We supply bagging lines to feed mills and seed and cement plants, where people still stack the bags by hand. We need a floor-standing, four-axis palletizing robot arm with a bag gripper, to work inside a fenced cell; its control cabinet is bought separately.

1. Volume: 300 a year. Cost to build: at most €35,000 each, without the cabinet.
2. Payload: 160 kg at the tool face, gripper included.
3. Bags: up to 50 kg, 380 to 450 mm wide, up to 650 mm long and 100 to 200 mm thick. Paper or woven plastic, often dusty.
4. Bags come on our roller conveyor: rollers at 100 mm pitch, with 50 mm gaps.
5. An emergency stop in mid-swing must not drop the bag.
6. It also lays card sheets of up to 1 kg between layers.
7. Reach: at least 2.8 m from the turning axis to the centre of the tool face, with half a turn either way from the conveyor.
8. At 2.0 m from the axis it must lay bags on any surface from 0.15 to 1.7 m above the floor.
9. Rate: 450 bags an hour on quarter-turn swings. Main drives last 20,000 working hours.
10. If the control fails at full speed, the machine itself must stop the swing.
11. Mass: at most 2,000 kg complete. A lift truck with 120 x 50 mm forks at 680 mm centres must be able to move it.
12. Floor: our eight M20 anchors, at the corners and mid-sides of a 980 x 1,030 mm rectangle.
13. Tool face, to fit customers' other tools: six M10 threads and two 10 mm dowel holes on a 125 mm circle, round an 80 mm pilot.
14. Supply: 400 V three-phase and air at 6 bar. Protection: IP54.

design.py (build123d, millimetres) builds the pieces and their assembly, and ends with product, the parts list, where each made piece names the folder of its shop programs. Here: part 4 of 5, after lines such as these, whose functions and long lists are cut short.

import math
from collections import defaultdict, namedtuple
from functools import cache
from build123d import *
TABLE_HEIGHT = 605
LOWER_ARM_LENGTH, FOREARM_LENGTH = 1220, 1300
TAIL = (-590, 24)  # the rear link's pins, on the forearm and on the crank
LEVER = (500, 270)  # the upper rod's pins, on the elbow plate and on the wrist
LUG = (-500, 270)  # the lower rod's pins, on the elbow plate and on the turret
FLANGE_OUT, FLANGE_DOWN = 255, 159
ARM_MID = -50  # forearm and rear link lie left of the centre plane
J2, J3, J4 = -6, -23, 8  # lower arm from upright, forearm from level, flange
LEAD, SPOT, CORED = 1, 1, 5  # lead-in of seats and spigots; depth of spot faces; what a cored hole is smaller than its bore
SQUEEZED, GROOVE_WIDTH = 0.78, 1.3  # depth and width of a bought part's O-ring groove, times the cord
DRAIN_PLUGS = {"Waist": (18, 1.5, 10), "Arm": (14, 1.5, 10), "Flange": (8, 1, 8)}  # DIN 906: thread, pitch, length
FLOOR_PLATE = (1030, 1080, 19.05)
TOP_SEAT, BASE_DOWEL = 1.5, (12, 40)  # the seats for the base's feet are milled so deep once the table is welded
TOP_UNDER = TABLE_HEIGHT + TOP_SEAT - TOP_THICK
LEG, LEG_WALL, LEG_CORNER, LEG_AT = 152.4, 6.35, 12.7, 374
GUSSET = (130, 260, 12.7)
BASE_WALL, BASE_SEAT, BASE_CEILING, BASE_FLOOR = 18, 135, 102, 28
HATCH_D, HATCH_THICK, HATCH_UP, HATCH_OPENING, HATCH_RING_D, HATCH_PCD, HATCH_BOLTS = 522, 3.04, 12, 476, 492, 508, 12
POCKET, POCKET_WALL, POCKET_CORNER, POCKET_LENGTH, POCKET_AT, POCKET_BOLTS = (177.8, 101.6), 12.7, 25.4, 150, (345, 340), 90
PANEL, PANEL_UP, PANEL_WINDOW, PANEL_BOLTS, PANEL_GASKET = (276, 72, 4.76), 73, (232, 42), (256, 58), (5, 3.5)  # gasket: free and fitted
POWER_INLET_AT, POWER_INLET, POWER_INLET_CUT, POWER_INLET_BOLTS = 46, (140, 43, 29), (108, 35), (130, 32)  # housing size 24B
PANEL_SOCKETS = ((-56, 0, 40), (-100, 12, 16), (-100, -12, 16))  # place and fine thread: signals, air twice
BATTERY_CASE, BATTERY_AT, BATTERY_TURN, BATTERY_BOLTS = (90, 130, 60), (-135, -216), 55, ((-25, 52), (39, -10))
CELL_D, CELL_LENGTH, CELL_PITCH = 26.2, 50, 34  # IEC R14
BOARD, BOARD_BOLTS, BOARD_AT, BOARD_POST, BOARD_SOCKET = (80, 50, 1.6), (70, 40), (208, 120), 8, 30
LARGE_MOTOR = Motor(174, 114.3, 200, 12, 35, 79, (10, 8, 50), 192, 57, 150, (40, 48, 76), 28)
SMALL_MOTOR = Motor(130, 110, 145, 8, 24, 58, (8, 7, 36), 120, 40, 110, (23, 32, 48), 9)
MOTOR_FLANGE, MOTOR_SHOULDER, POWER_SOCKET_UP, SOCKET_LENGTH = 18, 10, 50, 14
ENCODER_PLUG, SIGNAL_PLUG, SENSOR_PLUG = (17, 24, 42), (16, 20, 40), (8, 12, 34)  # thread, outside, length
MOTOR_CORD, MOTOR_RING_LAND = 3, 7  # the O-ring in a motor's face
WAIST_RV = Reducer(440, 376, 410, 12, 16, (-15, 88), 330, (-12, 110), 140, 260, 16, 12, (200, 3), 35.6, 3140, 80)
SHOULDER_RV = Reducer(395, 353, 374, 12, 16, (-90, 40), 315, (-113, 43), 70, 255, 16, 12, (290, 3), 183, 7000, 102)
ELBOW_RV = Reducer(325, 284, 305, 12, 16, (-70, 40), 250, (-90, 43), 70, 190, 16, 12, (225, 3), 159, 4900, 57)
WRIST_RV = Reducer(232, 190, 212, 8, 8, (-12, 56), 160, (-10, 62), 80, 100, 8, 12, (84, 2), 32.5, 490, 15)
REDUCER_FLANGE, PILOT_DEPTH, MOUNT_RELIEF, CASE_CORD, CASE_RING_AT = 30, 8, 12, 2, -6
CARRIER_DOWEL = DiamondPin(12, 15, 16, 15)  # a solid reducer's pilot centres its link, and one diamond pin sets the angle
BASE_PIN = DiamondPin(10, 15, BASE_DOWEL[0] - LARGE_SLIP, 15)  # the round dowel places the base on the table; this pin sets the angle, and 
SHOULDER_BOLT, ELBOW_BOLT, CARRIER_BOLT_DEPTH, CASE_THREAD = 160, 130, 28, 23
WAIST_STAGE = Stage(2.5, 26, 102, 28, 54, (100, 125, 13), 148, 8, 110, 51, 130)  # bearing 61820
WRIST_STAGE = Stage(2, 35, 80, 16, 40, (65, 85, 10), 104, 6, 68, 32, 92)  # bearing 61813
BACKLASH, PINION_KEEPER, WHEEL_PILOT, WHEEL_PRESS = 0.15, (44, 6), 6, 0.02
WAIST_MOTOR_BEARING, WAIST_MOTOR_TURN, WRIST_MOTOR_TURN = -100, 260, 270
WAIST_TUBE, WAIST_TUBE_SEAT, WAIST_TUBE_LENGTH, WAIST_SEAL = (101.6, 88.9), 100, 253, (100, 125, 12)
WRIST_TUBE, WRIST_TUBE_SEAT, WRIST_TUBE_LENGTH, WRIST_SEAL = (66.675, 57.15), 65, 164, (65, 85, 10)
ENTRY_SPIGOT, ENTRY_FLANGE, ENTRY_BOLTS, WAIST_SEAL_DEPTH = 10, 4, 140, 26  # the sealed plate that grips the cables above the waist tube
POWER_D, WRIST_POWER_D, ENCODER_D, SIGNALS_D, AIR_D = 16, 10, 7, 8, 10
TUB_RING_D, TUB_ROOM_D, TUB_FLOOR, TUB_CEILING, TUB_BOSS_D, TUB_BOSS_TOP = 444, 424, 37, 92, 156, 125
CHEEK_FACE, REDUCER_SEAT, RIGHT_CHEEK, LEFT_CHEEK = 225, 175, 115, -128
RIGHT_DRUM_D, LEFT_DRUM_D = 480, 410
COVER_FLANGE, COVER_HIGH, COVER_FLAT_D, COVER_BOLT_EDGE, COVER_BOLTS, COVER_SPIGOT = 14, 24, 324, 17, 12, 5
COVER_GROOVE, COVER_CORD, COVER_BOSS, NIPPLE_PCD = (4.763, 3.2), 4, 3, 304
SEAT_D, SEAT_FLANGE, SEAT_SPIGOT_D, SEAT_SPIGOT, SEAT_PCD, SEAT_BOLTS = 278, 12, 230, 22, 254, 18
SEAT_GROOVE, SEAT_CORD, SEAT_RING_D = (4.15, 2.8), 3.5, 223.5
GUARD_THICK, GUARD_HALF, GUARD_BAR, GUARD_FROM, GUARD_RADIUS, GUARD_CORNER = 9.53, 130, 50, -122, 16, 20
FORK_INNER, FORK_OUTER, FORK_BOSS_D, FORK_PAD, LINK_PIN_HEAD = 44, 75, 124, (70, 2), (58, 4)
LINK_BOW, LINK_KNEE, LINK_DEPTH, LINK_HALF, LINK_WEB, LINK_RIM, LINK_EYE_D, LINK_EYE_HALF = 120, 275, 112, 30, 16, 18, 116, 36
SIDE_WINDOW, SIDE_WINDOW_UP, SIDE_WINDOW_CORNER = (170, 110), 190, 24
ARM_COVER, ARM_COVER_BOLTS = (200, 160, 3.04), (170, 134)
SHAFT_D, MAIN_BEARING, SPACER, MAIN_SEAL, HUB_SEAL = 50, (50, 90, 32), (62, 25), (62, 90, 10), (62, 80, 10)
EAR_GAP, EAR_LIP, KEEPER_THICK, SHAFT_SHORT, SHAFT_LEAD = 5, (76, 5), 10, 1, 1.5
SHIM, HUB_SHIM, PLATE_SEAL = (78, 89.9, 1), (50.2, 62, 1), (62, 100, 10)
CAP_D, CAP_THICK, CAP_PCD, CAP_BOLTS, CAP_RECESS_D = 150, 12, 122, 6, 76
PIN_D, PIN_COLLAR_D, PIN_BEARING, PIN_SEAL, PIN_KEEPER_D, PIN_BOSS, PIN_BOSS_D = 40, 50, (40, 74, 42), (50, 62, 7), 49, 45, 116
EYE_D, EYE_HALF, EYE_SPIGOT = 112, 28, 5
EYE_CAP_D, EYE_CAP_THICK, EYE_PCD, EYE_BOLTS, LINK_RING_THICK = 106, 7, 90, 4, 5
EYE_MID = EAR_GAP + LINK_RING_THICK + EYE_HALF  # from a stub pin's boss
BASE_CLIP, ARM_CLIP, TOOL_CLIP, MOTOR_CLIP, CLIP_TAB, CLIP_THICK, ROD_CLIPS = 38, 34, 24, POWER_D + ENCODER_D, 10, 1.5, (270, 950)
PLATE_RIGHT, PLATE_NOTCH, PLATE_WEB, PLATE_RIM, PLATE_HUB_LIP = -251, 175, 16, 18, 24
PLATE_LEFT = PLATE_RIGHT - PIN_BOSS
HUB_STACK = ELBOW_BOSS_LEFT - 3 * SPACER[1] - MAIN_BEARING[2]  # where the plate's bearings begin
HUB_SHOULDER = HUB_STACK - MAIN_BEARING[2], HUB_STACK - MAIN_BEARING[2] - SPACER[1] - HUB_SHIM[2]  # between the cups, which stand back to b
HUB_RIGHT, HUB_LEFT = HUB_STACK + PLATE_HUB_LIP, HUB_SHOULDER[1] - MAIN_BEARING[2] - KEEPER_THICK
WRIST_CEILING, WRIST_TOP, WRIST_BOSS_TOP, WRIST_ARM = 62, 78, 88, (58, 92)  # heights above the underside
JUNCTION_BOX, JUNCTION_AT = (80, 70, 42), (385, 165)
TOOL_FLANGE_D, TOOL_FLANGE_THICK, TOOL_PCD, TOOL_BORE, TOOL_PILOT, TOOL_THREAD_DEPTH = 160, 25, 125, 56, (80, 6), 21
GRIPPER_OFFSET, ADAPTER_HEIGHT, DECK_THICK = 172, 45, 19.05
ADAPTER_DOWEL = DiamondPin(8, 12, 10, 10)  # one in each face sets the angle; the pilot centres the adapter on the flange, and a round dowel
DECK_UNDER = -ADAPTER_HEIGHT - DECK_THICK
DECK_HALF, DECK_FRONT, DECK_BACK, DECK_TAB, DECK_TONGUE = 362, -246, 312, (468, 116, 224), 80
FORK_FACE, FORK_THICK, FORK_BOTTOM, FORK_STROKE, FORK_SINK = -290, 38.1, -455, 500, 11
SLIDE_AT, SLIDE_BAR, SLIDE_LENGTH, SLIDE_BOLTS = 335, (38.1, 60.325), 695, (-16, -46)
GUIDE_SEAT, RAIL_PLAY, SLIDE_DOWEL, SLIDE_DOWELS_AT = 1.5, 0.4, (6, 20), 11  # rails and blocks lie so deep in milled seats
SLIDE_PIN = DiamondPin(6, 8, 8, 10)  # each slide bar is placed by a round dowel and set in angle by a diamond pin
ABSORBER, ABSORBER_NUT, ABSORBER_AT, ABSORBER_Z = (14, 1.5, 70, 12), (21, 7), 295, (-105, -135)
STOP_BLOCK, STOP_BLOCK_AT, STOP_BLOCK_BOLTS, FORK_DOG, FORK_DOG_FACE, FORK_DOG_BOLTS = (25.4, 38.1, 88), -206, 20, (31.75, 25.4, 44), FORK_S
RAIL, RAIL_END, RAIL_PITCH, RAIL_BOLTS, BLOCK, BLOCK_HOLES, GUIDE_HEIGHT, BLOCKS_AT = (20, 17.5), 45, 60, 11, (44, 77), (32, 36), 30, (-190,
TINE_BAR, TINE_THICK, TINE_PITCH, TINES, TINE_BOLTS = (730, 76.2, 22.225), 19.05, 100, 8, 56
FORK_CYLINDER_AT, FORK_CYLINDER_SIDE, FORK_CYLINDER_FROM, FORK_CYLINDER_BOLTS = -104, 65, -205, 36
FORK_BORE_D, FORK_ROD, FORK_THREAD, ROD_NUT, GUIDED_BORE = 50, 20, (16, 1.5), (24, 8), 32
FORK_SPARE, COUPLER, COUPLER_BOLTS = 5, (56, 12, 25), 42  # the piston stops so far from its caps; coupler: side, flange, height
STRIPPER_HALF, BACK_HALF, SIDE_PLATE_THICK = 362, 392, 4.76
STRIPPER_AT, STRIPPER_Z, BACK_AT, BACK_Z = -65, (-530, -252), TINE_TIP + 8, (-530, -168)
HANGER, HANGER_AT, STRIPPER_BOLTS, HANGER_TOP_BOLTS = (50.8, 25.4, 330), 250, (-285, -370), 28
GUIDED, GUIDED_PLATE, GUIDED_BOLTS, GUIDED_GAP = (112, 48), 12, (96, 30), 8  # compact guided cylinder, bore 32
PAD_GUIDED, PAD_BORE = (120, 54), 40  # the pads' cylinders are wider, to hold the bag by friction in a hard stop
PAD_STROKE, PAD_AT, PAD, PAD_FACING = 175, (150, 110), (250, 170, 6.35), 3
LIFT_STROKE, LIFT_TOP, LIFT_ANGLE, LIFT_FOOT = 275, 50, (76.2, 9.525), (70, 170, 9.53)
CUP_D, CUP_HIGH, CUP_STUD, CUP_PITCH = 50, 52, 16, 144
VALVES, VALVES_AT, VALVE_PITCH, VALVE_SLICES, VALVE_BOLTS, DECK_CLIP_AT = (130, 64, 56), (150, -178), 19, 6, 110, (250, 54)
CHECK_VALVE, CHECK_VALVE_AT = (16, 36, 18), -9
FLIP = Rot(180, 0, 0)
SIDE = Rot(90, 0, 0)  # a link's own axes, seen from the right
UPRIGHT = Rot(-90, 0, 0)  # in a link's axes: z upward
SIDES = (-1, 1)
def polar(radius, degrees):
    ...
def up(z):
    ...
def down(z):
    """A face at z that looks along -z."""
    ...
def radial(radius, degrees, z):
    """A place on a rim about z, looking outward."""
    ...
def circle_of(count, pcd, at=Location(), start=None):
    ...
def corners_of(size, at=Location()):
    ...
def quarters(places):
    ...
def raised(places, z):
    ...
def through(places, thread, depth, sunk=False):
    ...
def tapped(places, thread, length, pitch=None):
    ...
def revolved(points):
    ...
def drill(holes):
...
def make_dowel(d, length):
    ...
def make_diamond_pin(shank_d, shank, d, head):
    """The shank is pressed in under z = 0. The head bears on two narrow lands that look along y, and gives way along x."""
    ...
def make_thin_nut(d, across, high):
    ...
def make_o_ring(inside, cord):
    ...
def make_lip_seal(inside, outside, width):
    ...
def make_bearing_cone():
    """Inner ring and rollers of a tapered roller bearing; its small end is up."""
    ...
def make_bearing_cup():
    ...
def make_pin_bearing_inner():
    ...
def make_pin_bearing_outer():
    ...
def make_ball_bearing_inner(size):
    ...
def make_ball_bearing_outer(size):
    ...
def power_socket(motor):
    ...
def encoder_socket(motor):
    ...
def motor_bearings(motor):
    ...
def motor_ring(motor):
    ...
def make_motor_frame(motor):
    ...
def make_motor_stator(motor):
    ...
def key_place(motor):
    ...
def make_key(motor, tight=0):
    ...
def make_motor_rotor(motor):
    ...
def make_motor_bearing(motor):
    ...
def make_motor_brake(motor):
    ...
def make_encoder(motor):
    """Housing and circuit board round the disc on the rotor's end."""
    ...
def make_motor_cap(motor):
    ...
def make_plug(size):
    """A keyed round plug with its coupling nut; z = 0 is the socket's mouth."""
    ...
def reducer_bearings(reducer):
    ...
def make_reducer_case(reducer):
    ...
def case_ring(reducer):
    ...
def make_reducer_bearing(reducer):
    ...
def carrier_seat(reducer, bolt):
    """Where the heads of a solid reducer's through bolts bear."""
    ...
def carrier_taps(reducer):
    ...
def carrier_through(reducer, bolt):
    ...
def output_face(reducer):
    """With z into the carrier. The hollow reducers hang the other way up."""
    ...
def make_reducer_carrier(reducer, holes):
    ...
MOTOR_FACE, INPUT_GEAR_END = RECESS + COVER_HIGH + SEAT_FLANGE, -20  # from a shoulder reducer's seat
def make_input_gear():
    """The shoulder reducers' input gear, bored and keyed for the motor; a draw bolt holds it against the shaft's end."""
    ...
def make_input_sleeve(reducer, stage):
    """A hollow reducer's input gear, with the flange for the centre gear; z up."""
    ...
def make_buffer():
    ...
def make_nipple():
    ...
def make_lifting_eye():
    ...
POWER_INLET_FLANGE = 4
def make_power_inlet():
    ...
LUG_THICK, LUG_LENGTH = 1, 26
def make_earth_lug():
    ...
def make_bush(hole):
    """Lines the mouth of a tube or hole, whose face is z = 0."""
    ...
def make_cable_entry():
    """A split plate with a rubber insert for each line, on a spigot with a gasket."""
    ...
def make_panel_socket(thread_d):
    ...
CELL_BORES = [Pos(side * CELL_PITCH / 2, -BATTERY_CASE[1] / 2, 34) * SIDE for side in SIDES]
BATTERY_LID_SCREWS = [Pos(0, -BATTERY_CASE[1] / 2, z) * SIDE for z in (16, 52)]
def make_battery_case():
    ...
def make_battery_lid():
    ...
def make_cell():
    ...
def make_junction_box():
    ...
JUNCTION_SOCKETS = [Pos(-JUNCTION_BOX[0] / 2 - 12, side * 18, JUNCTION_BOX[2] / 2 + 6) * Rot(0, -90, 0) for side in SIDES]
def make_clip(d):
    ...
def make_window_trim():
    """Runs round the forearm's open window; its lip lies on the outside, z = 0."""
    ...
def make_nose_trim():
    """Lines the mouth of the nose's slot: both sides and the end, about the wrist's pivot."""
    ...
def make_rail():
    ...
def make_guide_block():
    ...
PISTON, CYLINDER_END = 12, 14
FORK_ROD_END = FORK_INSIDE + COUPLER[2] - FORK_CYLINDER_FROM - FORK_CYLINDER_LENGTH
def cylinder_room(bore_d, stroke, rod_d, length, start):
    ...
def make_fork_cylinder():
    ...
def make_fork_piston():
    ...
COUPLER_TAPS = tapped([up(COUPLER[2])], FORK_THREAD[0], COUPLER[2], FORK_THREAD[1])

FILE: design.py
def make_coupler():
    """Its threaded bush floats sideways in the flange; the inside isn't drawn."""
    side, flange, high = COUPLER
    with BuildPart() as coupler:
        add(prism(oblong(side, side, 6), 0, flange))
        add(stack((32, high), start=flange))
        drill(COUPLER_TAPS + through(raised(COUPLER_SCREWS, flange), 6, flange))
    return coupler.part


# Shock absorber: z = 0 is its nose, which is the stop; the plunger is drawn pushed in
PLUNGER_D, PLUNGER_LENGTH, PLUNGER_HEAD = 6, 26, (10, 6)


def make_absorber():
    d, _, length, stroke = ABSORBER
    with BuildPart() as body:
        add(stack((d, 0), start=-length))
        add(stack((PLUNGER_HEAD[0], PLUNGER_HEAD[1] + stroke - PLUNGER_LENGTH), (PLUNGER_D + 0.06, 1), start=-PLUNGER_LENGTH), mode=Mode.SUBTRACT)
    return body.part


def make_plunger():
    return stack((PLUNGER_HEAD[0] - 0.06, PLUNGER_HEAD[1] - PLUNGER_LENGTH), (PLUNGER_D, 0), start=-PLUNGER_LENGTH)


def guided_length(stroke):
    return stroke + PISTON + 2 * CYLINDER_END


def guided_face(stroke):
    return down(-guided_length(stroke) - GUIDED_GAP - GUIDED_PLATE)


def guided_ports(stroke, size=GUIDED):
    return [Pos(0, -size[1] / 2 - 10, z) * SIDE for z in (-CYLINDER_END - 6, CYLINDER_END + 6 - guided_length(stroke))]


def guided_taps(stroke):
    return tapped(corners_of(GUIDED_BOLTS, guided_face(stroke)), 6, GUIDED_PLATE)


GUIDE_RODS = [Pos(side * 37, 0) for side in SIDES]
PAD_CYLINDER_TAPS = tapped(corners_of(GUIDED_BOLTS), 8, 18)
LIFT_CYLINDER_TAPS = tapped(corners_of((44, 26), Pos(0, GUIDED[1] / 2, 48 - ADAPTER_HEIGHT - LIFT_TOP) * UPRIGHT), 6, 12)


def make_guided_cylinder(stroke, holes, size=GUIDED, bore_d=GUIDED_BORE):
    length = guided_length(stroke)
    with BuildPart() as body:
        add(prism(oblong(*size, 5), -length, 0))
        add([prism(oblong(5, 8, 0, x, side * size[1] / 2), -length, 0) for x in (-11, 11) for side in SIDES], mode=Mode.SUBTRACT)  # slots for reed switches
        add([at * stack((12, 0), start=-12) for at in guided_ports(stroke, size)])
        add(cylinder_room(bore_d, stroke, 16, length, CYLINDER_END), mode=Mode.SUBTRACT)
        add([at * prism(disc(16.06), -length, -2) for at in GUIDE_RODS], mode=Mode.SUBTRACT)
        drill(holes)
    return body.part


def make_guided_slide(stroke, size=GUIDED, bore_d=GUIDED_BORE):
    face = guided_face(stroke).position.Z
    with BuildPart() as slide:
        add(prism(oblong(size[0] - 2, size[1] - 4, 4), face, face + GUIDED_PLATE))
        add(stack((16, -CYLINDER_END - PISTON), (bore_d - 0.06, -CYLINDER_END), start=face + 1))
        add([at * prism(disc(16), face + 1, -4) for at in GUIDE_RODS])
        drill(guided_taps(stroke))
    return slide.part


def make_suction_cup():
    return revolved([(1.5, -CUP_STUD), (3, -CUP_STUD), (3, -9), (5, -9), (5, 0), (9, 0), (9, 18), (18, 24), (12, 30), (20, 36), (13, 42),
                     (CUP_D / 2, CUP_HIGH), (CUP_D / 2 - 3, CUP_HIGH), (8, 42), (1.5, 42)])


VALVE_TAPS = tapped([Pos(side * VALVE_BOLTS / 2, 0) for side in SIDES], 5, 13)
VALVES_ACROSS = [VALVE_PITCH * (k - (VALVE_SLICES - 1) / 2) for k in range(VALVE_SLICES)]  # fork, pads, lift, ejector, dump valve
VALVE_INLETS = [Pos(x, VALVES[1] / 2 + 10, -12) * UPRIGHT for x in (52, 34, 14)]  # air twice, signals
CHECKED = 4  # the cylinders' valves, each with a check valve block on its outlets
VALVE_OUTLETS = [[Pos(x, y) * down(-VALVES[2] - 10 - CHECK_VALVE[2] * (k < CHECKED and y <= 0)) for y in (-18, 0, 18)] for k, x in enumerate(VALVES_ACROSS[:-1])]
SENSOR_SOCKETS = [valve[2] for valve in VALVE_OUTLETS[:CHECKED]]
CHECK_PLACES = [Pos(x, CHECK_VALVE_AT, -VALVES[2]) for x in VALVES_ACROSS[:CHECKED]]


def make_valve_terminal():
    with BuildPart() as valves:
        add(prism(oblong(*VALVES[:2], 3), -24, 0))
        add([prism(oblong(16, VALVES[1] - 6, 2, x), -VALVES[2], -24) for x in VALVES_ACROSS])
        add([at * stack((d, 0), start=-12) for at, d in zip(VALVE_INLETS, (14, 14, SIGNAL_PLUG[0]))])
        add([at * stack((10, 0), start=-12) for valve in VALVE_OUTLETS[CHECKED:] for at in valve[:2]] + [at * stack((SENSOR_PLUG[0], 0), start=-12) for at in SENSOR_SOCKETS])
        drill(VALVE_TAPS)
    return valves.part


def make_check_valve():
    """Two check valves, each piloted from the other's line, and a button that lets the trapped air out; the inside isn't drawn."""
    width, length, high = CHECK_VALVE
    with BuildPart() as block:
        add(prism(oblong(width, length, 2), -high, 0))
        add([Pos(0, side * length / 4) * down(-high) * stack((10, 10), start=-2) for side in SIDES])
        add(Pos(0, -length / 2, -high / 2) * SIDE * stack((7, 4), start=-2))
    return block.part


# ---------------------------------------------------------------- Where the links stand
BASE = up(TABLE_HEIGHT)
WAIST = BASE * up(BASE_SEAT + WAIST_RV.carrier[1])
TURRET = WAIST * SIDE
SHOULDER = TURRET * Pos(*J2_AT)
LOWER_ARM = SHOULDER * Rot(0, 0, 90 - J2)
CRANK = SHOULDER * Rot(0, 0, J3)
ELBOW = SHOULDER * Pos(*polar(LOWER_ARM_LENGTH, 90 - J2))
FOREARM = ELBOW * Rot(0, 0, J3)
WRIST = ELBOW * Pos(*polar(FOREARM_LENGTH, J3))
REAR_LINK = CRANK * Pos(*TAIL, ARM_MID) * Rot(0, 0, 90 - J2 - J3)
FLANGE = WRIST * Pos(FLANGE_OUT, -FLANGE_DOWN) * UPRIGHT * Rot(0, 0, J4)
GRIPPER = FLANGE * Pos(-GRIPPER_OFFSET, 0)

if __name__ == "__main__":
    bodies, copies, places = defaultdict(list, frame=[]), defaultdict(list), {}

    def fit(name, piece, body, where, frame=Location()):
        """Copies of a piece at these places; notes their names and the body, or the bodies, that they move with."""
        where = where if isinstance(where, list) else [where]
        for at, owner in zip(where, [body] * len(where) if isinstance(body, str) else body):
            copies[name].append(copy := f"{name}-{len(copies[name]) + 1}")
            bodies[owner].append(copy)
            places[copy] = frame * at
        return [piece.moved(frame * at) for at in where]

    # Screws are class 12.9 at the reducers and 10.9 elsewhere; all but the earth screw and those in plastic are set with threadlocker,
    # which also seals the threads that open into grease.
    CAP, SUNK, BUTTON = (4762, make_cap_screw), (10642, make_sunk_screw), (7380, make_button_screw)

    def screws(name, d, length, body, where, frame=Location(), head=CAP):
        standard[name] = {"bought": f"ISO{head[0]} M{d}x{length}", "finish": "blackened steel"}
        return fit(name, head[1](d, length), body, where, frame)

    def o_rings(name, size, body, where, frame=Location()):
        standard[name] = {"bought": "ORING {:g}x{:g}".format(*size), "finish": "black rubber", "material": "rubber NBR"}
        return fit(name, make_o_ring(*size), body, where, frame)

    def dowels(name, size, body, where, frame=Location()):
        standard[name] = {"bought": "ISO2338 {}x{}".format(*size)}
        return fit(name, make_dowel(*size), body, where, frame)

    def output_seat(reducer):
        return output_face(reducer) * up(SQUEEZED * reducer.ring[1] / 2)

    def on_each(frames, where):
        return [frame * at for frame in frames for at in (where if isinstance(where, list) else [where])]

    def each(owners, count):
        return [owner for owner in owners for _ in range(count)]

    standard = {}
    # Table and base
    legs = quarters([Pos(LEG_AT, LEG_AT, FLOOR_PLATE[2])])
    gusset = Pos(LEG_AT - LEG / 2, LEG_AT + LEG / 2 - 30, TOP_UNDER) * Rot(0, 0, 180) * SIDE * up(-GUSSET[2] / 2)
    gussets = quarters([gusset, Pos(0, -2 * (LEG_AT + LEG / 2 - 30)) * gusset])
    pockets = on_each(POCKET_PLACES, Pos(-POCKET_LENGTH / 2, 0, POCKET[1] / 2) * Rot(0, 90, 0) * Rot(0, 0, 90))
    panel, battery, board = BASE * PANEL_PLACE * up(PANEL_GASKET[1]), BASE * BATTERY_PLACE, BASE * BOARD_PLACE
    sockets = [panel * POWER_INLET_PLACE] + [panel * Pos(*at, PANEL[2]) for *at, _ in PANEL_SOCKETS]
    cells = [at for k in (2, 1) for at in (CELL_BORES[0] * up(-k * CELL_LENGTH), CELL_BORES[1] * down((1 - k) * CELL_LENGTH))]  # the columns lie opposite ways, in series
    hatch, waist_stop, base_clips = BASE * down(HATCH_UP), BASE * DOG_PLACE, on_each([BASE], BASE_CLIPS)
    # Drives: the waist, shoulder and elbow share the large motor
    wrist_stage = WRIST * WRIST_AXIS
    waist_gear, wrist_gear = WAIST * Rot(0, 0, WAIST_MOTOR_BEARING), wrist_stage * Rot(0, 0, -90)
    waist_rotor = waist_gear * Pos(centre_distance(WAIST_STAGE), 0, WAIST_STAGE.motor_up) * Rot(0, 0, 180 + 180 / WAIST_STAGE.pinion)
    wrist_rotor = wrist_gear * Pos(centre_distance(WRIST_STAGE), 0, WRIST_STAGE.motor_up) * Rot(0, 0, 180 + 180 / WRIST_STAGE.pinion)
    pinions = [rotor * up(stage.wheel_up - PINION_WIDER - stage.motor_up) for rotor, stage in ((waist_rotor, WAIST_STAGE), (wrist_rotor, WRIST_STAGE))]
    cheeks = [TURRET * at for at in CHEEKS]
    shoulder_rv, elbow_rv = raised(cheeks, -RECESS)
    shoulder_out, elbow_out = LOWER_ARM * up(REDUCER_SEAT), CRANK * down(-REDUCER_SEAT)
    carrier_seats = on_each([shoulder_out], carrier_seat(SHOULDER_RV, SHOULDER_BOLT)), on_each([elbow_out], carrier_seat(ELBOW_RV, ELBOW_BOLT))
    carrier_pins = [carrier_dowel(reducer, out * output_face(reducer)) for out, reducer in ((shoulder_out, SHOULDER_RV), (elbow_out, ELBOW_RV))]
    seats = raised(cheeks, COVER_HIGH)
    large = [TURRET * WAIST_MOTOR_PLACE, seats[0] * up(SEAT_FLANGE) * Rot(0, 0, -90), seats[1] * up(SEAT_FLANGE) * Rot(0, 0, -90)]
    large_caps = [large[0] * Rot(0, 0, 90), *large[1:]]
    large_rotors, rotor_bodies = [waist_rotor, *raised(seats, SEAT_FLANGE)], ["waist rotor", "shoulder rotor", "elbow rotor"]
    small = WRIST * WRIST_MOTOR_PLACE
    small_cap = small * Rot(0, 0, 90)
    # Main pivots: the forearm's four bosses, and the ears round them
    bosses = [FOREARM * at for at in ELBOW_BOSSES] + [FOREARM * Pos(FOREARM_LENGTH, 0) * at for at in WRIST_BOSSES]
    ears, ear_bodies = [LOWER_ARM * at for at in LOWER_EARS] + [WRIST * at for at in WRIST_EARS], each(["lower arm", "wrist"], 2)
    hub = ELBOW * down(HUB_LEFT)
    main_bearings = raised(bosses, SPACER[1]) + [ELBOW * down(HUB_STACK), ELBOW * up(HUB_LEFT + KEEPER_THICK)]
    shaft_ends = raised([ears[0], hub, *ears[2:]], -KEEPER_THICK)
    caps, cap_bodies = [ears[0], hub, *ears[2:]], ["lower arm", "elbow plate", "wrist", "wrist"]
    nipples = ([TURRET * TURRET_NIPPLE, *on_each(cheeks, COVER_NIPPLE), WRIST * WRIST_NIPPLE, *on_each([LOWER_ARM], ARM_NIPPLES)]
               + [*on_each([WRIST], WRIST_EAR_NIPPLES), ELBOW * HUB_NIPPLE])
    nipple_bodies = 3 * ["turret"] + ["wrist", *ear_bodies, "elbow plate"]
    # Rod pivots, from the turret to the wrist; each eye's x looks along its rod, and its z away from the pin's boss
    stubs = [TURRET * LUG_FACE, ELBOW * Pos(*LUG) * down(PLATE_LEFT), ELBOW * Pos(*LEVER, PLATE_RIGHT), WRIST * LEVER_PIN]
    stub_bodies, eye_bodies = ["turret", "elbow plate", "elbow plate", "wrist"], each(["lower rod", "upper rod"], 2)
    eyes = [at * up(EYE_MID) * Rot(0, 0, angle) for at, angle in zip(stubs, (J2 - 90, J2 + 90, J3, 180 - J3))]
    link_eyes, fork_bodies = [REAR_LINK * Pos(x, 0) for x in (0, LOWER_ARM_LENGTH)], ["crank", "forearm"]
    rings = on_each(eyes, down(-EYE_HALF)) + raised(link_eyes, LINK_EYE_HALF)
    pin_bearings = raised(eyes, EYE_SPIGOT - EYE_HALF) + raised(link_eyes, -PIN_BEARING[2] / 2)
    pin_seals = raised(eyes, EAR_GAP + 1.5 - EYE_MID) + on_each(link_eyes, [down(LINK_EYE_HALF), up(2 - LINK_EYE_HALF)])
    pin_ends = raised(stubs, COLLAR + PIN_BEARING[2]) + on_each(stubs, down(-PIN_BOSS)) + on_each(link_eyes, down(KEEPER_THICK - FORK_OUTER))
    pin_end_bodies = 2 * stub_bodies + fork_bodies
    # The arm's harness is clamped on both sides of each pivot
    clips = [TURRET * TUB_CLAMP, TURRET * FRAME_CLAMP, *on_each(eyes[:1], ROD_CLIP_PLACES), *on_each([ELBOW], [PLATE_CLAMP, PLATE_POST]),
             *on_each([FOREARM], [FOREARM_CLAMP, *FOREARM_CLIPS]), WRIST * WRIST_CLAMP]
    clip_bodies = each(["turret", "lower rod", "elbow plate"], 2) + 3 * ["forearm"] + ["wrist"]
    motor_clips, encoder_clip = on_each([TURRET], MOTOR_CLAMPS), TURRET * ENCODER_CLAMP
    junction = WRIST * JUNCTION_PLACE
    # Gripper
    deck, deck_top = GRIPPER * up(DECK_UNDER), GRIPPER * up(-ADAPTER_HEIGHT)
    fork_plate = GRIPPER * Pos(0, FORK_INSIDE) * SIDE
    rails = [GRIPPER * Pos(side * SLIDE_AT, FORK_INSIDE + SLIDE_LENGTH, SLIDE_TOP - GUIDE_SEAT) * SIDE for side in SIDES]
    slide_bars = on_each(rails, Pos(0, GUIDE_SEAT - SLIDE_BAR[1] / 2))
    dogs = [GRIPPER * Pos(side * (SLIDE_AT - (SLIDE_BAR[0] + FORK_DOG[0]) / 2), FORK_DOG_FACE + FORK_DOG[2], ABSORBER_Z[1]) * SIDE for side in SIDES]
    dog_screws = [bar * at * radial(SLIDE_BAR[0] / 2, angle, 0) for bar, angle in zip(slide_bars, (180, 0)) for at in DOG_CROSS_HOLES]

    # The first two absorbers meet the fork plate as it closes, the others the dogs as it opens
    ends = ((-1, FORK_INSIDE, ABSORBER_Z[0], SIDE), (1, FORK_DOG_FACE - FORK_STROKE, ABSORBER_Z[1], UPRIGHT))
    absorbers = [GRIPPER * Pos(side * ABSORBER_AT, nose, z) * turned for _, nose, z, turned in ends for side in SIDES]
    absorber_nuts = [GRIPPER * Pos(side * ABSORBER_AT, STOP_BLOCK_AT + face * STOP_BLOCK[1] / 2, z) * turned for face, _, z, turned in ends for side in SIDES]
    plungers, plungers_out = [f"plunger {k + 1}" for k in range(len(absorbers))], (0, 0, ABSORBER[3], ABSORBER[3])
    tine_bar = GRIPPER * Pos(-TINE_BAR[0] / 2, TINE_Y, FORK_BOTTOM - TINE_BAR[2] / 2) * Rot(0, 90, 0) * Rot(0, 0, 90)
    tines = [GRIPPER * Pos(x - TINE_THICK / 2, 0) * Rot(0, 90, 0) * Rot(0, 0, 90) for x in TINES_AT]
    fork_cylinder = GRIPPER * Pos(0, FORK_CYLINDER_FROM + FORK_CYLINDER_LENGTH, FORK_CYLINDER_AT) * Rot(0, 0, 180) * SIDE
    hangers = on_each([deck * at for at in HANGER_PLACES], up(-HANGER[2]))
    pad_cylinders, pad_bodies = [deck * at for at in PAD_PLACES], ["left pad", "right pad"]
    pads = on_each(pad_cylinders, guided_face(PAD_STROKE) * down(PAD[2]))
    bracket = deck_top * Pos(DECK_TAB[0], DECK_TAB[1]) * Rot(0, 0, 180) * SIDE
    lift = GRIPPER * Pos(DECK_TAB[0] + GUIDED[1] / 2, LIFT_Y, LIFT_TOP) * Rot(0, 0, 90)
    foot = lift * guided_face(LIFT_STROKE) * down(LIFT_FOOT[2]) * Rot(0, 0, 90)
    valves = deck * Pos(*VALVES_AT)
    tool_clips = [WRIST * WRIST_CLIP, deck * DECK_CLIP]
    signal_plugs = on_each([junction], JUNCTION_SOCKETS) + [valves * VALVE_INLETS[2]]

    assembly = Compound(children=[
        *fit("Floor plate", make_floor_plate(), "frame", Location()),  # Floor plate
        *fit("Leg", make_leg(), "frame", legs),  # Leg
        *fit("Top plate", make_top_plate(), "frame", up(TOP_UNDER)),  # Top plate
        *fit("Gusset", make_gusset(), "frame", gussets),  # Gusset
        *fit("Base", make_base(), "frame", BASE),  # Base
        *dowels("Base dowel", BASE_DOWEL, "frame", BASE_DOWELS[0] * up(-BASE_DOWEL[1] / 2), BASE),  # Base dowel
        *fit("Base pin", make_diamond_pin(*BASE_PIN), "frame", BASE_DOWELS[1], BASE),  # Base pin
        *screws("Base screw", 20, 45, "frame", BASE_SCREWS, BASE),  # Base screw
        *fit("Hatch", make_hatch(), "frame", hatch),  # Hatch
        *o_rings("Hatch seal", (HATCH_RING_D - COVER_CORD, COVER_CORD), "frame", up(-COVER_GROOVE[1] / 2), hatch),  # Hatch seal
        *screws("Hatch screw", 6, 12, "frame", raised(HATCH_SCREWS, HATCH_THICK), hatch, head=BUTTON),  # Hatch screw
        *fit("Base clip", make_clip(BASE_CLIP), "frame", base_clips),  # Base clip
        *fit("Crush tube", make_crush_tube(), "frame", DOG_LUG_FACES, BASE),  # Crush tube
        *fit("Waist dog", make_waist_dog(), "waist dog", waist_stop),  # Waist dog
        *fit("Dog rod", make_dog_rod(), "frame", waist_stop),  # Dog rod
        *screws("Dog rod screw", 8, 30, "frame", ROD_SCREWS, BASE),  # Dog rod screw
        *fit("Waist drain plug", make_drain_plug(*DRAIN_PLUGS["Waist"][::2]), "frame", BASE_DRAIN, BASE),  # Waist drain plug
        *fit("Fork pocket", make_fork_pocket(), "frame", pockets, BASE),  # Fork pocket
        *screws("Pocket screw", 16, 35, "frame", raised(POCKET_SCREWS, POCKET_WALL), BASE),  # Pocket screw
        *fit("Lifting eye", make_lifting_eye(), "frame", on_each(LIFTING_EYES, Rot(0, 0, 30)), BASE),  # Lifting eye
        *fit("Connector panel", make_connector_panel(), "frame", panel),  # Connector panel
        *fit("Panel gasket", make_panel_gasket(), "frame", PANEL_PLACE, BASE),  # Panel gasket
        *screws("Panel screw", 6, 18, "frame", raised(PANEL_SCREWS, PANEL[2]), panel),  # Panel screw
        *fit("Power socket", make_power_inlet(), "frame", sockets[0]),  # Power socket
        *screws("Socket screw", 4, 8, "frame", corners_of(POWER_INLET_BOLTS, up(POWER_INLET_FLANGE)), sockets[0]),  # Socket screw
        *fit("Earth lug", make_earth_lug(), "frame", EARTH_PLACE, BASE),  # Earth lug
        *screws("Earth screw", 6, 10, "frame", EARTH_PLACE * up(LUG_THICK), BASE),  # Earth screw
        *fit("Signal socket", make_panel_socket(PANEL_SOCKETS[0][2]), "frame", sockets[1]),  # Signal socket
        *fit("Air inlet", make_panel_socket(PANEL_SOCKETS[1][2]), "frame", sockets[2:]),  # Air inlet
        *fit("Battery case", make_battery_case(), "frame", battery),  # Battery case
        *screws("Battery case screw", 6, 70, "frame", [Pos(*at, BATTERY_CASE[2]) for at in BATTERY_BOLTS], battery),  # Battery case screw
        *fit("Cell", make_cell(), "frame", cells, battery),  # Cell
        *fit("Battery lid", make_battery_lid(), "frame", Pos(0, -BATTERY_CASE[1] / 2, 34) * SIDE, battery),  # Battery lid
        *screws("Battery lid screw", 4, 14, "frame", raised(BATTERY_LID_SCREWS, 6), battery),  # Battery lid screw
        *fit("Board post", ring(3.2, 6, BOARD_POST, 0.2), "frame", corners_of(BOARD_BOLTS), board),  # Board post
        *fit("Battery board", make_battery_board(), "frame", up(BOARD_POST), board),  # Battery board
        *screws("Board screw", 3, 16, "frame", corners_of(BOARD_BOLTS, up(BOARD_POST + BOARD[2])), board),  # Board screw
        # Waist
        *fit("Waist tube", make_waist_tube(), "frame", up(BASE_SEAT - WAIST_TUBE_FOOT), BASE),  # Waist tube
        *fit("Waist bush", make_bush(WAIST_TUBE[1]), "frame", FLIP, places["Waist tube-1"]),  # Waist bush
        *fit("Waist reducer carrier", make_reducer_carrier(WAIST_RV, carrier_taps(WAIST_RV)), "frame", FLIP, WAIST),  # Waist reducer carrier
        *screws("Waist carrier screw", 16, 60, "frame", WAIST_CARRIER_SCREWS, BASE),  # Waist carrier screw
        *fit("Waist reducer case", make_reducer_case(WAIST_RV), "turret", FLIP, WAIST),  # Waist reducer case
        *fit("Waist reducer bearing", make_reducer_bearing(WAIST_RV), "turret", reducer_bearings(WAIST_RV), WAIST * FLIP),  # Waist reducer bearing
        *screws("Waist case screw", 12, 50, "turret", circle_of(WAIST_RV.bolts, WAIST_RV.pcd, up(REDUCER_FLANGE)), WAIST * FLIP),  # Waist case screw
        *fit("Waist reducer input", make_input_sleeve(WAIST_RV, WAIST_STAGE), "waist gear", waist_gear),  # Waist reducer input
        *o_rings("Waist case seal", case_ring(WAIST_RV), "turret", up(CASE_RING_AT), WAIST * FLIP),  # Waist case seal
        *o_rings("Waist output seal", WAIST_RV.ring, "frame", output_seat(WAIST_RV), WAIST * FLIP),  # Waist output seal
        *fit("Waist gear", make_waist_gear(), "waist gear", up(WAIST_STAGE.wheel_up), waist_gear),  # Waist gear
        *screws("Waist gear screw", 8, 40, "waist gear", circle_of(6, WAIST_STAGE.pcd, up(WAIST_STAGE.wheel_up + WAIST_STAGE.face)), waist_gear),  # Waist gear screw
        *fit("Waist gear bearing outer", make_ball_bearing_outer(WAIST_STAGE.bearing), "waist gear", up(WAIST_STAGE.wheel_up + WHEEL_PILOT), waist_gear),  # Waist gear bearing outer
        *fit("Waist gear bearing inner", make_ball_bearing_inner(WAIST_STAGE.bearing), "frame", up(WAIST_STAGE.wheel_up + WHEEL_PILOT), waist_gear),  # Waist gear bearing inner
        *fit("Waist pinion", make_waist_pinion(), "waist rotor", pinions[0]),  # Waist pinion
        *fit("Turret", make_turret(), "turret", TURRET),  # Turret
        *fit("Waist seal", make_lip_seal(*WAIST_SEAL), "turret", down(TUB_BOSS_TOP - WAIST_SEAL_DEPTH + WAIST_SEAL[2]), WAIST),  # Waist seal
        *fit("Cable entry", make_cable_entry(), "turret", up(TUB_BOSS_TOP), WAIST),  # Cable entry
        *screws("Entry screw", 5, 12, "turret", raised(ENTRY_SCREWS, TUB_BOSS_TOP + ENTRY_FLANGE), WAIST),  # Entry screw
        *fit("Striker", make_striker(), "turret", STRIKER_PLACE, TURRET),  # Striker
        *screws("Striker screw", 16, 40, "turret", STRIKER_SCREW, TURRET),  # Striker screw
        *fit("Cable guard", make_cable_guard(), "turret", GUARD_PLACE, TURRET),  # Cable guard
        *screws("Guard screw", 8, 20, "turret", raised(GUARD_SCREWS, GUARD_THICK), TURRET * GUARD_PLACE),  # Guard screw
        # Shoulder and elbow drives
        *fit("Lower arm", make_lower_arm(), "lower arm", LOWER_ARM),  # Lower arm
        *fit("Shoulder reducer case", make_reducer_case(SHOULDER_RV), "turret", shoulder_rv),  # Shoulder reducer case
        *fit("Shoulder reducer bearing", make_reducer_bearing(SHOULDER_RV), "turret", reducer_bearings(SHOULDER_RV), shoulder_rv),  # Shoulder reducer bearing
        *fit("Shoulder reducer carrier", make_reducer_carrier(SHOULDER_RV, carrier_through(SHOULDER_RV, SHOULDER_BOLT)), "lower arm", shoulder_out),  # Shoulder reducer carrier
        *fit("Shoulder reducer input", make_input_gear(), "shoulder rotor", shoulder_rv),  # Shoulder reducer input
        *o_rings("Shoulder case seal", case_ring(SHOULDER_RV), "turret", up(CASE_RING_AT), shoulder_rv),  # Shoulder case seal
        *o_rings("Shoulder output seal", SHOULDER_RV.ring, "lower arm", output_seat(SHOULDER_RV), shoulder_out),  # Shoulder output seal
        *screws("Shoulder case screw", 12, 50, "turret", circle_of(SHOULDER_RV.bolts, SHOULDER_RV.pcd, up(REDUCER_FLANGE)), shoulder_rv),  # Shoulder case screw
        *screws("Shoulder carrier screw", 16, SHOULDER_BOLT, "lower arm", carrier_seats[0]),  # Shoulder carrier screw
        *fit("Crank", make_crank(), "crank", CRANK),  # Crank
        *fit("Elbow reducer case", make_reducer_case(ELBOW_RV), "turret", elbow_rv),  # Elbow reducer case
        *fit("Elbow reducer bearing", make_reducer_bearing(ELBOW_RV), "turret", reducer_bearings(ELBOW_RV), elbow_rv),  # Elbow reducer bearing
        *fit("Elbow reducer carrier", make_reducer_carrier(ELBOW_RV, carrier_through(ELBOW_RV, ELBOW_BOLT)), "crank", elbow_out),  # Elbow reducer carrier
        *fit("Elbow reducer input", make_input_gear(), "elbow rotor", elbow_rv),  # Elbow reducer input
        *o_rings("Elbow case seal", case_ring(ELBOW_RV), "turret", up(CASE_RING_AT), elbow_rv),  # Elbow case seal
        *o_rings("Elbow output seal", ELBOW_RV.ring, "crank", output_seat(ELBOW_RV), elbow_out),  # Elbow output seal
        *screws("Elbow case screw", 12, 50, "turret", circle_of(ELBOW_RV.bolts, ELBOW_RV.pcd, up(REDUCER_FLANGE)), elbow_rv),  # Elbow case screw
        *screws("Elbow carrier screw", 16, ELBOW_BOLT, "crank", carrier_seats[1]),  # Elbow carrier screw
        *fit("Carrier dowel", make_diamond_pin(*CARRIER_DOWEL), ["lower arm", "crank"], carrier_pins),  # Carrier dowel
        *fit("Arm drain plug", make_drain_plug(*DRAIN_PLUGS["Arm"][::2]), ["lower arm", "crank"], [LOWER_ARM * ARM_DRAIN_PLACE, CRANK * CRANK_DRAIN_PLACE]),  # Arm drain plug
        *screws("Draw bolt", 8, 45, rotor_bodies[1:], on_each([shoulder_rv, elbow_rv], down(INPUT_GEAR_END))),  # Draw bolt
        *fit("Shoulder cover", make_shoulder_cover(), "turret", cheeks[0]),  # Shoulder cover
        *fit("Crank cover", make_crank_cover(), "turret", cheeks[1]),  # Crank cover
        *o_rings("Shoulder cover seal", (cover_groove_d(SHOULDER_RV) - COVER_CORD, COVER_CORD), "turret", up(COVER_GROOVE[1] / 2), cheeks[0]),  # Shoulder cover seal
        *o_rings("Crank cover seal", (cover_groove_d(ELBOW_RV) - COVER_CORD, COVER_CORD), "turret", up(COVER_GROOVE[1] / 2), cheeks[1]),  # Crank cover seal
        *screws("Cover screw", 10, 30, "turret", raised(cover_bolts(RIGHT_DRUM_D, cheeks[0]) + cover_bolts(LEFT_DRUM_D, cheeks[1]), COVER_FLANGE - SPOT)),  # Cover screw
        *fit("Motor seat", make_motor_seat(), "turret", seats),  # Motor seat
        *o_rings("Seat seal", (SEAT_RING_D, SEAT_CORD), "turret", raised(seats, SEAT_GROOVE_AT + SEAT_GROOVE[0] / 2)),  # Seat seal
        *screws("Seat screw", 10, 25, "turret", on_each(seats, circle_of(SEAT_BOLTS, SEAT_PCD, up(SEAT_FLANGE)))),  # Seat screw
        *fit("Large motor frame", make_motor_frame(LARGE_MOTOR), "turret", large),  # Large motor frame
        *fit("Large motor stator", make_motor_stator(LARGE_MOTOR), "turret", large),  # Large motor stator
        *fit("Large motor bearing", make_motor_bearing(LARGE_MOTOR), "turret", on_each(large, motor_bearings(LARGE_MOTOR))),  # Large motor bearing
        *fit("Large motor brake", make_motor_brake(LARGE_MOTOR), "turret", large),  # Large motor brake
        *fit("Large motor encoder", make_encoder(LARGE_MOTOR), "turret", large),  # Large motor encoder
        *fit("Large motor cap", make_motor_cap(LARGE_MOTOR), "turret", large_caps),  # Large motor cap
        *fit("Large motor rotor", make_motor_rotor(LARGE_MOTOR), rotor_bodies, large_rotors),  # Large motor rotor
        *fit("Large key", make_key(LARGE_MOTOR), rotor_bodies, on_each(large_rotors, key_place(LARGE_MOTOR))),  # Large key
        *o_rings("Large motor seal", motor_ring(LARGE_MOTOR), "turret", raised(large, SQUEEZED * MOTOR_CORD / 2)),  # Large motor seal
        *screws("Large motor screw", 12, 35, "turret", on_each(large, circle_of(4, LARGE_MOTOR.pcd, up(MOTOR_FLANGE)))),  # Large motor screw
        *fit("Buffer", make_buffer(), each(["turret", "lower arm"], 4), on_each([TURRET], TURRET_BUFFERS) + on_each([LOWER_ARM], ARM_BUFFERS)),  # Buffer
        # Forearm, elbow plate and their pivots
        *fit("Forearm", make_forearm(), "forearm", FOREARM),  # Forearm
        *fit("Arm cover", make_arm_cover(), "forearm", ARM_COVER_PLACE, FOREARM),  # Arm cover
        *screws("Arm cover screw", 6, 12, "forearm", raised(ARM_COVER_SCREWS, ARM_COVER[2]), FOREARM * ARM_COVER_PLACE, head=BUTTON),  # Arm cover screw
        *fit("Elbow shaft", make_elbow_shaft(), "forearm", up(SHAFT_RIGHT - ELBOW_SHAFT_LENGTH), FOREARM),  # Elbow shaft
        *fit("Wrist shaft", make_wrist_shaft(), "forearm", Pos(FOREARM_LENGTH, 0, SHAFT_RIGHT - WRIST_SHAFT_LENGTH), FOREARM),  # Wrist shaft
        *fit("Spacer", make_spacer(), "forearm", bosses + [bosses[1] * up(MAIN_BEARING[2] + k * SPACER[1]) for k in (1, 2)] + [ELBOW * down(HUB_SHOULDER[0])]),  # Spacer
        *fit("Hub shim", ring(*HUB_SHIM, 0.1), "forearm", down(HUB_SHOULDER[0] - SPACER[1]), ELBOW),  # Hub shim
        *fit("Ear seal", make_lip_seal(*MAIN_SEAL), ear_bodies, raised(bosses, EAR_GAP + EAR_LIP[1])),  # Ear seal
        *fit("Bearing cone", make_bearing_cone(), "forearm", main_bearings),  # Bearing cone
        *fit("Bearing cup", make_bearing_cup(), ear_bodies + 2 * ["elbow plate"], main_bearings),  # Bearing cup
        *fit("Shaft keeper", make_shaft_keeper(), "forearm", shaft_ends),  # Shaft keeper
        *screws("Shaft screw", 12, 30, "forearm", raised(shaft_ends, KEEPER_THICK), head=SUNK),  # Shaft screw
        *fit("Shim", ring(*SHIM, 0.1), ear_bodies[:1] + ear_bodies[2:], raised(ears[:1] + ears[2:], -KEEPER_THICK)),  # Shim
        *fit("Pivot cap", make_pivot_cap(), cap_bodies, caps),  # Pivot cap
        *fit("Pivot ring", make_pivot_ring(), "lower arm", ears[1]),  # Pivot ring
        *screws("Cap screw", 6, 25, each(cap_bodies + ["lower arm"], CAP_BOLTS), on_each(caps + ears[1:2], raised(CAP_SCREWS, CAP_THICK)), head=SUNK),  # Cap screw
        *fit("Elbow plate", make_elbow_plate(), "elbow plate", ELBOW),  # Elbow plate
        *fit("Hub seal", make_lip_seal(*HUB_SEAL), "lower arm", ears[1] * down(CAP_THICK)),  # Hub seal
        *fit("Plate seal", make_lip_seal(*PLATE_SEAL), "elbow plate", down(HUB_RIGHT - 3), ELBOW),  # Plate seal
        # Rear link and levelling rods
        *fit("Rear link", make_rear_link(), "rear link", REAR_LINK),  # Rear link
        *fit("Link ring", make_link_ring(), "rear link", rings[4:]),  # Link ring
        *fit("Eye ring", make_eye_ring(), eye_bodies, rings[:4]),  # Eye ring
        *screws("Ring screw", 5, 16, each(eye_bodies + 2 * ["rear link"], EYE_BOLTS), on_each(rings, raised(EYE_SCREWS, LINK_RING_THICK)), head=SUNK),  # Ring screw
        *fit("Link pin", make_link_pin(), fork_bodies, link_eyes),  # Link pin
        *fit("Link sleeve", make_link_sleeve(), fork_bodies, on_each(link_eyes, down(-PIN_BEARING[2] / 2))),  # Link sleeve
        *fit("Stub pin", make_stub_pin(), stub_bodies, stubs),  # Stub pin
        *fit("Lower rod", make_lower_rod(), "lower rod", eyes[0]),  # Lower rod
        *fit("Upper rod", make_upper_rod(), "upper rod", eyes[2]),  # Upper rod
        *fit("Pin bearing inner", make_pin_bearing_inner(), stub_bodies + fork_bodies, pin_bearings),  # Pin bearing inner
        *fit("Pin bearing outer", make_pin_bearing_outer(), eye_bodies + 2 * ["rear link"], pin_bearings),  # Pin bearing outer
        *fit("Pin seal", make_lip_seal(*PIN_SEAL), eye_bodies + 4 * ["rear link"], pin_seals),  # Pin seal
        *fit("Pin keeper", make_pin_keeper(), pin_end_bodies, pin_ends),  # Pin keeper
        *screws("Pin screw", 12, 30, pin_end_bodies, raised(pin_ends, KEEPER_THICK), head=SUNK),  # Pin screw
        *fit("Eye cap", make_eye_cap(), eye_bodies, raised(eyes, EYE_HALF)),  # Eye cap
        *screws("Eye screw", 5, 16, each(eye_bodies, EYE_BOLTS), on_each(eyes, raised(EYE_SCREWS, EYE_HALF + EYE_CAP_THICK)), head=SUNK),  # Eye screw
        *fit("Cable clip", make_clip(ARM_CLIP), clip_bodies, clips),  # Cable clip
        *fit("Tool clip", make_clip(TOOL_CLIP), ["wrist", "flange"], tool_clips),  # Tool clip
        *fit("Motor clip", make_clip(MOTOR_CLIP), "turret", motor_clips),  # Motor clip
        *fit("Encoder clip", make_clip(ENCODER_D), "turret", encoder_clip),  # Encoder clip
        *screws("Clip screw", 6, 12, clip_bodies + ["wrist", "flange", "frame", "frame"] + 5 * ["turret"],
                raised([*clips, *tool_clips, *base_clips, *motor_clips, encoder_clip], 2 * CLIP_THICK)),  # Clip screw
        *fit("Window trim", make_window_trim(), "forearm", Pos(0, SIDE_WINDOW_UP) * down(FOREARM_LEFT), FOREARM),  # Window trim
        *fit("Nose trim", make_nose_trim(), "forearm", Pos(FOREARM_LENGTH, 0, ARM_MID), FOREARM),  # Nose trim
        # Wrist
        *fit("Wrist", make_wrist(), "wrist", WRIST),  # Wrist
        *fit("Wrist seal", make_lip_seal(*WRIST_SEAL), "wrist", down(WRIST_BOSS_TOP), wrist_stage),  # Wrist seal
        *fit("Wrist reducer case", make_reducer_case(WRIST_RV), "wrist", FLIP, wrist_stage),  # Wrist reducer case

        *fit("Wrist reducer bearing", make_reducer_bearing(WRIST_RV), "wrist", reducer_bearings(WRIST_RV), wrist_stage * FLIP),  # Wrist reducer bearing
        *screws("Wrist case screw", 8, 45, "wrist", circle_of(WRIST_RV.bolts, WRIST_RV.pcd, up(REDUCER_FLANGE)), wrist_stage * FLIP),  # Wrist case screw
        *fit("Wrist reducer carrier", make_reducer_carrier(WRIST_RV, carrier_taps(WRIST_RV)), "flange", Rot(0, 0, J4) * FLIP, wrist_stage),  # Wrist reducer carrier
        *fit("Wrist reducer input", make_input_sleeve(WRIST_RV, WRIST_STAGE), "wrist gear", wrist_gear),  # Wrist reducer input
        *o_rings("Wrist case seal", case_ring(WRIST_RV), "wrist", up(CASE_RING_AT), wrist_stage * FLIP),  # Wrist case seal
        *o_rings("Wrist output seal", WRIST_RV.ring, "flange", output_seat(WRIST_RV), wrist_stage * FLIP),  # Wrist output seal
        *fit("Wrist gear", make_wrist_gear(), "wrist gear", up(WRIST_STAGE.wheel_up), wrist_gear),  # Wrist gear
        *screws("Wrist gear screw", 6, 25, "wrist gear", circle_of(6, WRIST_STAGE.pcd, up(WRIST_STAGE.wheel_up + WRIST_STAGE.face)), wrist_gear),  # Wrist gear screw
        *fit("Wrist gear bearing outer", make_ball_bearing_outer(WRIST_STAGE.bearing), "wrist gear", up(WRIST_STAGE.wheel_up + WHEEL_PILOT), wrist_gear),  # Wrist gear bearing outer
        *fit("Wrist gear bearing inner", make_ball_bearing_inner(WRIST_STAGE.bearing), "flange", up(WRIST_STAGE.wheel_up + WHEEL_PILOT), wrist_gear),  # Wrist gear bearing inner
        *fit("Wrist pinion", make_wrist_pinion(), "wrist rotor", pinions[1]),  # Wrist pinion
        *fit("Pinion keeper", make_pinion_keeper(), ["waist rotor", "wrist rotor"], on_each(pinions, FLIP)),  # Pinion keeper
        *screws("Pinion screw", 8, 25, ["waist rotor", "wrist rotor"], on_each(pinions, down(-PINION_KEEPER[1])), head=SUNK),  # Pinion screw
        *fit("Small motor frame", make_motor_frame(SMALL_MOTOR), "wrist", small),  # Small motor frame
        *fit("Small motor stator", make_motor_stator(SMALL_MOTOR), "wrist", small),  # Small motor stator
        *fit("Small motor bearing", make_motor_bearing(SMALL_MOTOR), "wrist", motor_bearings(SMALL_MOTOR), small),  # Small motor bearing
        *fit("Small motor brake", make_motor_brake(SMALL_MOTOR), "wrist", small),  # Small motor brake
        *fit("Small motor encoder", make_encoder(SMALL_MOTOR), "wrist", small),  # Small motor encoder
        *fit("Small motor cap", make_motor_cap(SMALL_MOTOR), "wrist", small_cap),  # Small motor cap
        *fit("Small motor rotor", make_motor_rotor(SMALL_MOTOR), "wrist rotor", wrist_rotor),  # Small motor rotor
        *fit("Small key", make_key(SMALL_MOTOR), "wrist rotor", key_place(SMALL_MOTOR), wrist_rotor),  # Small key
        *o_rings("Small motor seal", motor_ring(SMALL_MOTOR), "wrist", up(SQUEEZED * MOTOR_CORD / 2), small),  # Small motor seal
        *screws("Small motor screw", 8, 35, "wrist", circle_of(4, SMALL_MOTOR.pcd, up(MOTOR_FLANGE)), small),  # Small motor screw
        *fit("Power plug", make_plug(LARGE_MOTOR.plug), "turret", on_each(large, power_socket(LARGE_MOTOR))),  # Power plug
        *fit("Wrist power plug", make_plug(SMALL_MOTOR.plug), "wrist", power_socket(SMALL_MOTOR), small),  # Wrist power plug
        *fit("Encoder plug", make_plug(ENCODER_PLUG), 3 * ["turret"] + ["wrist"], on_each(large_caps, encoder_socket(LARGE_MOTOR)) + [small_cap * encoder_socket(SMALL_MOTOR)]),  # Encoder plug
        *fit("Grease nipple", make_nipple(), nipple_bodies, nipples),  # Grease nipple
        *fit("Junction box", make_junction_box(), "wrist", junction),  # Junction box
        *screws("Junction screw", 5, 50, "wrist", raised(JUNCTION_SCREWS, JUNCTION_BOX[2]), junction),  # Junction screw
        *fit("Signal plug", make_plug(SIGNAL_PLUG), ["wrist", "wrist", "flange"], signal_plugs),  # Signal plug
        *fit("Tool flange", make_tool_flange(), "flange", FLANGE),  # Tool flange
        *screws("Flange screw", 8, 30, "flange", FLANGE_SCREWS, FLANGE),  # Flange screw
        *fit("Flange drain plug", make_drain_plug(*DRAIN_PLUGS["Flange"][::2]), "flange", FLANGE_DRAIN_PLACE * up(-0.5), FLANGE),  # Flange drain plug
        *fit("Wrist tube", make_wrist_tube(), "flange", up(FLANGE_TOP - WRIST_TUBE_FOOT), FLANGE),  # Wrist tube
        *fit("Wrist bush", make_bush(WRIST_TUBE[1]), "flange", up(WRIST_TUBE_LENGTH), places["Wrist tube-1"]),  # Wrist bush
        # Gripper
        *fit("Adapter dowel", make_diamond_pin(*ADAPTER_DOWEL), "flange", [FLIP, up(ADAPTER_HEIGHT)], FLANGE * TOOL_DOWELS[0]),  # Adapter dowel
        *dowels("Dowel", (10, 40), "flange", TOOL_DOWELS[1] * up(-DECK_UNDER - 40.5), FLANGE),  # Dowel
        *fit("Adapter", make_adapter(), "flange", FLANGE),  # Adapter
        *screws("Adapter screw", 8, 35, "flange", raised(ADAPTER_SCREWS, -DECK_UNDER), FLANGE),  # Adapter screw
        *fit("Deck", make_deck(), "flange", deck),  # Deck
        *fit("Deck bush", make_bush(TOOL_BORE), "flange", down(DECK_UNDER), FLANGE),  # Deck bush
        *screws("Tool screw", 10, 80, "flange", raised(TOOL_SCREWS, -DECK_UNDER), FLANGE),  # Tool screw
        *fit("Guide block", make_guide_block(), "flange", raised(BLOCK_PLACES, GUIDE_SEAT), deck),  # Guide block
        *screws("Block screw", 5, 20, "flange", BLOCK_SCREWS, deck),  # Block screw
        *fit("Fork cylinder", make_fork_cylinder(), "flange", fork_cylinder),  # Fork cylinder
        *screws("Fork cylinder screw", 8, 35, "flange", DECK_SCREWS["fork"], deck_top),  # Fork cylinder screw
        *fit("Fork piston", make_fork_piston(), "fork", fork_cylinder),  # Fork piston
        *fit("Rod nut", make_thin_nut(FORK_THREAD[0], *ROD_NUT), "fork", up(FORK_ROD_END), fork_cylinder),  # Rod nut
        *fit("Rod coupler", make_coupler(), "fork", COUPLER_PLACE, fork_plate),  # Rod coupler
        *screws("Coupler screw", 6, 25, "fork", raised(COUPLER_SCREWS, COUPLER[1]), fork_plate * COUPLER_PLACE),  # Coupler screw
        *fit("Stop block", make_stop_block(), "flange", [Pos(side * ABSORBER_AT, STOP_BLOCK_AT, -STOP_BLOCK[2]) for side in SIDES], deck),  # Stop block
        *screws("Stop block screw", 8, 40, "flange", DECK_SCREWS["stop"], deck_top),  # Stop block screw
        *fit("Absorber", make_absorber(), "flange", absorbers),  # Absorber
        *fit("Absorber plunger", make_plunger(), plungers, [at * up(out) for at, out in zip(absorbers, plungers_out)]),  # Absorber plunger
        *fit("Absorber nut", make_thin_nut(ABSORBER[0], *ABSORBER_NUT), "flange", absorber_nuts),  # Absorber nut
        *fit("Fork dog", make_fork_dog(), "fork", dogs),  # Fork dog
        *screws("Fork dog screw", 8, 55, "fork", dog_screws),  # Fork dog screw
        *fit("Guide rail", make_rail(), "fork", rails),  # Guide rail
        *screws("Rail screw", 5, 20, "fork", on_each(rails, [Pos(0, RAIL[1] - 8.5) * at for at in RAIL_SCREWS])),  # Rail screw
        *fit("Slide bar", make_slide_bar(), "fork", slide_bars),  # Slide bar
        *dowels("Slide dowel", SLIDE_DOWEL, "fork", raised(FORK_DOWELS[::2], -SLIDE_DOWEL[1] / 2), fork_plate),  # Slide dowel
        *fit("Slide pin", make_diamond_pin(*SLIDE_PIN), "fork", FORK_DOWELS[1::2], fork_plate),  # Slide pin
        *fit("Fork plate", make_fork_plate(), "fork", fork_plate),  # Fork plate
        *screws("Slide screw", 10, 50, "fork", FORK_SLIDE_SCREWS, fork_plate),  # Slide screw
        *fit("Tine bar", make_tine_bar(), "fork", tine_bar),  # Tine bar
        *screws("Tine bar screw", 12, 45, "fork", TINE_BAR_SCREWS, tine_bar),  # Tine bar screw
        *fit("Tine", make_tine(), "fork", tines),  # Tine
        *screws("Tine screw", 8, 40, "fork", TINE_SCREWS, tine_bar),  # Tine screw
        *fit("Hanger", make_hanger(), "flange", hangers),  # Hanger
        *screws("Hanger screw", 8, 40, "flange", DECK_SCREWS["hanger"], deck_top),  # Hanger screw
        *fit("Stripper plate", make_stripper_plate(), "flange", Pos(0, STRIPPER_AT) * SIDE, GRIPPER),  # Stripper plate
        *fit("Back plate", make_back_plate(), "flange", Pos(0, BACK_AT + SIDE_PLATE_THICK) * SIDE, GRIPPER),  # Back plate
        *screws("Plate screw", 8, 20, "flange", on_each(hangers, raised(HANGER_SIDE_SCREWS, SIDE_PLATE_THICK)), head=BUTTON),  # Plate screw
        *fit("Pad cylinder", make_guided_cylinder(PAD_STROKE, PAD_CYLINDER_TAPS, PAD_GUIDED, PAD_BORE), "flange", pad_cylinders),  # Pad cylinder
        *screws("Pad cylinder screw", 8, 35, "flange", DECK_SCREWS["pad"], deck_top),  # Pad cylinder screw
        *fit("Pad slide", make_guided_slide(PAD_STROKE, PAD_GUIDED, PAD_BORE), pad_bodies, pad_cylinders),  # Pad slide
        *fit("Pressure pad", make_pressure_pad(), pad_bodies, pads),  # Pressure pad
        *fit("Pad facing", make_pad_facing(), pad_bodies, raised(pads, -PAD_FACING)),  # Pad facing
        *screws("Pad screw", 6, 16, each(pad_bodies, 4), on_each(pads, corners_of(GUIDED_BOLTS, FLIP)), head=SUNK),  # Pad screw
        *fit("Lift bracket", make_lift_bracket(), "flange", bracket),  # Lift bracket
        *screws("Bracket screw", 8, 25, "flange", ANGLE_FOOT_SCREWS, bracket),  # Bracket screw
        *fit("Lift cylinder", make_guided_cylinder(LIFT_STROKE, LIFT_CYLINDER_TAPS), "flange", lift),  # Lift cylinder
        *screws("Lift screw", 6, 20, "flange", ANGLE_BACK_SCREWS, bracket),  # Lift screw
        *fit("Lift slide", make_guided_slide(LIFT_STROKE), "sheet lift", lift),  # Lift slide
        *fit("Cup foot", make_cup_foot(), "sheet lift", foot),  # Cup foot
        *screws("Foot screw", 6, 20, "sheet lift", corners_of(GUIDED_BOLTS[::-1], FLIP), foot, head=SUNK),  # Foot screw
        *fit("Suction cup", make_suction_cup(), "sheet lift", CUPS, foot),  # Suction cup
        *fit("Valve terminal", make_valve_terminal(), "flange", valves),  # Valve terminal
        *fit("Check valve block", make_check_valve(), "flange", CHECK_PLACES, valves),  # Check valve block
        *screws("Valve screw", 5, 30, "flange", DECK_SCREWS["valves"], deck_top),  # Valve screw
        *fit("Sensor plug", make_plug(SENSOR_PLUG), "flange", SENSOR_SOCKETS, valves),  # Sensor plug
    ])

    # ------------------------------------------------------------ Pieces
    YELLOW, BLACK, SILVER = "#e6c81e paint", "#1b1b1d paint", "aluminium"
    IRON, ALLOY, STEEL, SHAFT_STEEL = "ductile iron", "aluminium A356", "mild steel S235", "alloy steel 42CrMo4"
    made = {
        (STEEL, BLACK): ["Floor plate", "Leg", "Top plate", "Gusset", "Fork pocket", "Connector panel", "Hatch", "Crush tube"],
        (IRON, BLACK): ["Base"],
        (IRON, YELLOW): ["Turret", "Shoulder cover", "Crank cover", "Lower arm", "Crank", "Rear link", "Lower rod", "Upper rod"],
        (ALLOY, YELLOW): ["Forearm", "Elbow plate", "Wrist"],
        (STEEL, YELLOW): ["Cable guard", "Arm cover"],
        ("steel C45", "blackened steel"): ["Motor seat", "Tool flange", "Pivot cap", "Pivot ring", "Link ring", "Eye ring", "Eye cap", "Pinion keeper", "Shaft keeper", "Pin keeper",
                                           "Waist dog", "Striker", "Fork dog"],
        ("steel C45", "steel"): ["Waist tube", "Wrist tube", "Spacer", "Link sleeve"],
        (SHAFT_STEEL, "steel"): ["Elbow shaft", "Wrist shaft", "Link pin", "Stub pin"],
        (SHAFT_STEEL, "blackened steel"): ["Dog rod"],
        ("foam", "black rubber"): ["Panel gasket"],
        ("rubber NBR", "black rubber"): ["Pad facing"],
        ("case-hardening steel 16MnCr5", "steel"): ["Waist gear", "Wrist gear", "Waist pinion", "Wrist pinion"],
        ("aluminium 6061-T6", SILVER): ["Adapter", "Deck", "Fork plate", "Slide bar", "Tine bar", "Tine", "Hanger", "Stripper plate", "Back plate", "Pressure pad", "Lift bracket", "Cup foot",
                                        "Stop block"],
        ("FR4", "green plastic"): ["Battery board"],
    }
    pieces = {name: {"folder": name.lower().replace(" ", "_"), "material": material, "finish": finish} for (material, finish), names in made.items() for name in names}
    pieces |= standard

    def buy(name, what, grams, finish="steel", material="steel", screwed=()):
        pieces[name] = {"bought": what, "grams": round(grams, 1), "finish": finish, "material": material} | ({"threads": list(screwed)} if screwed else {})
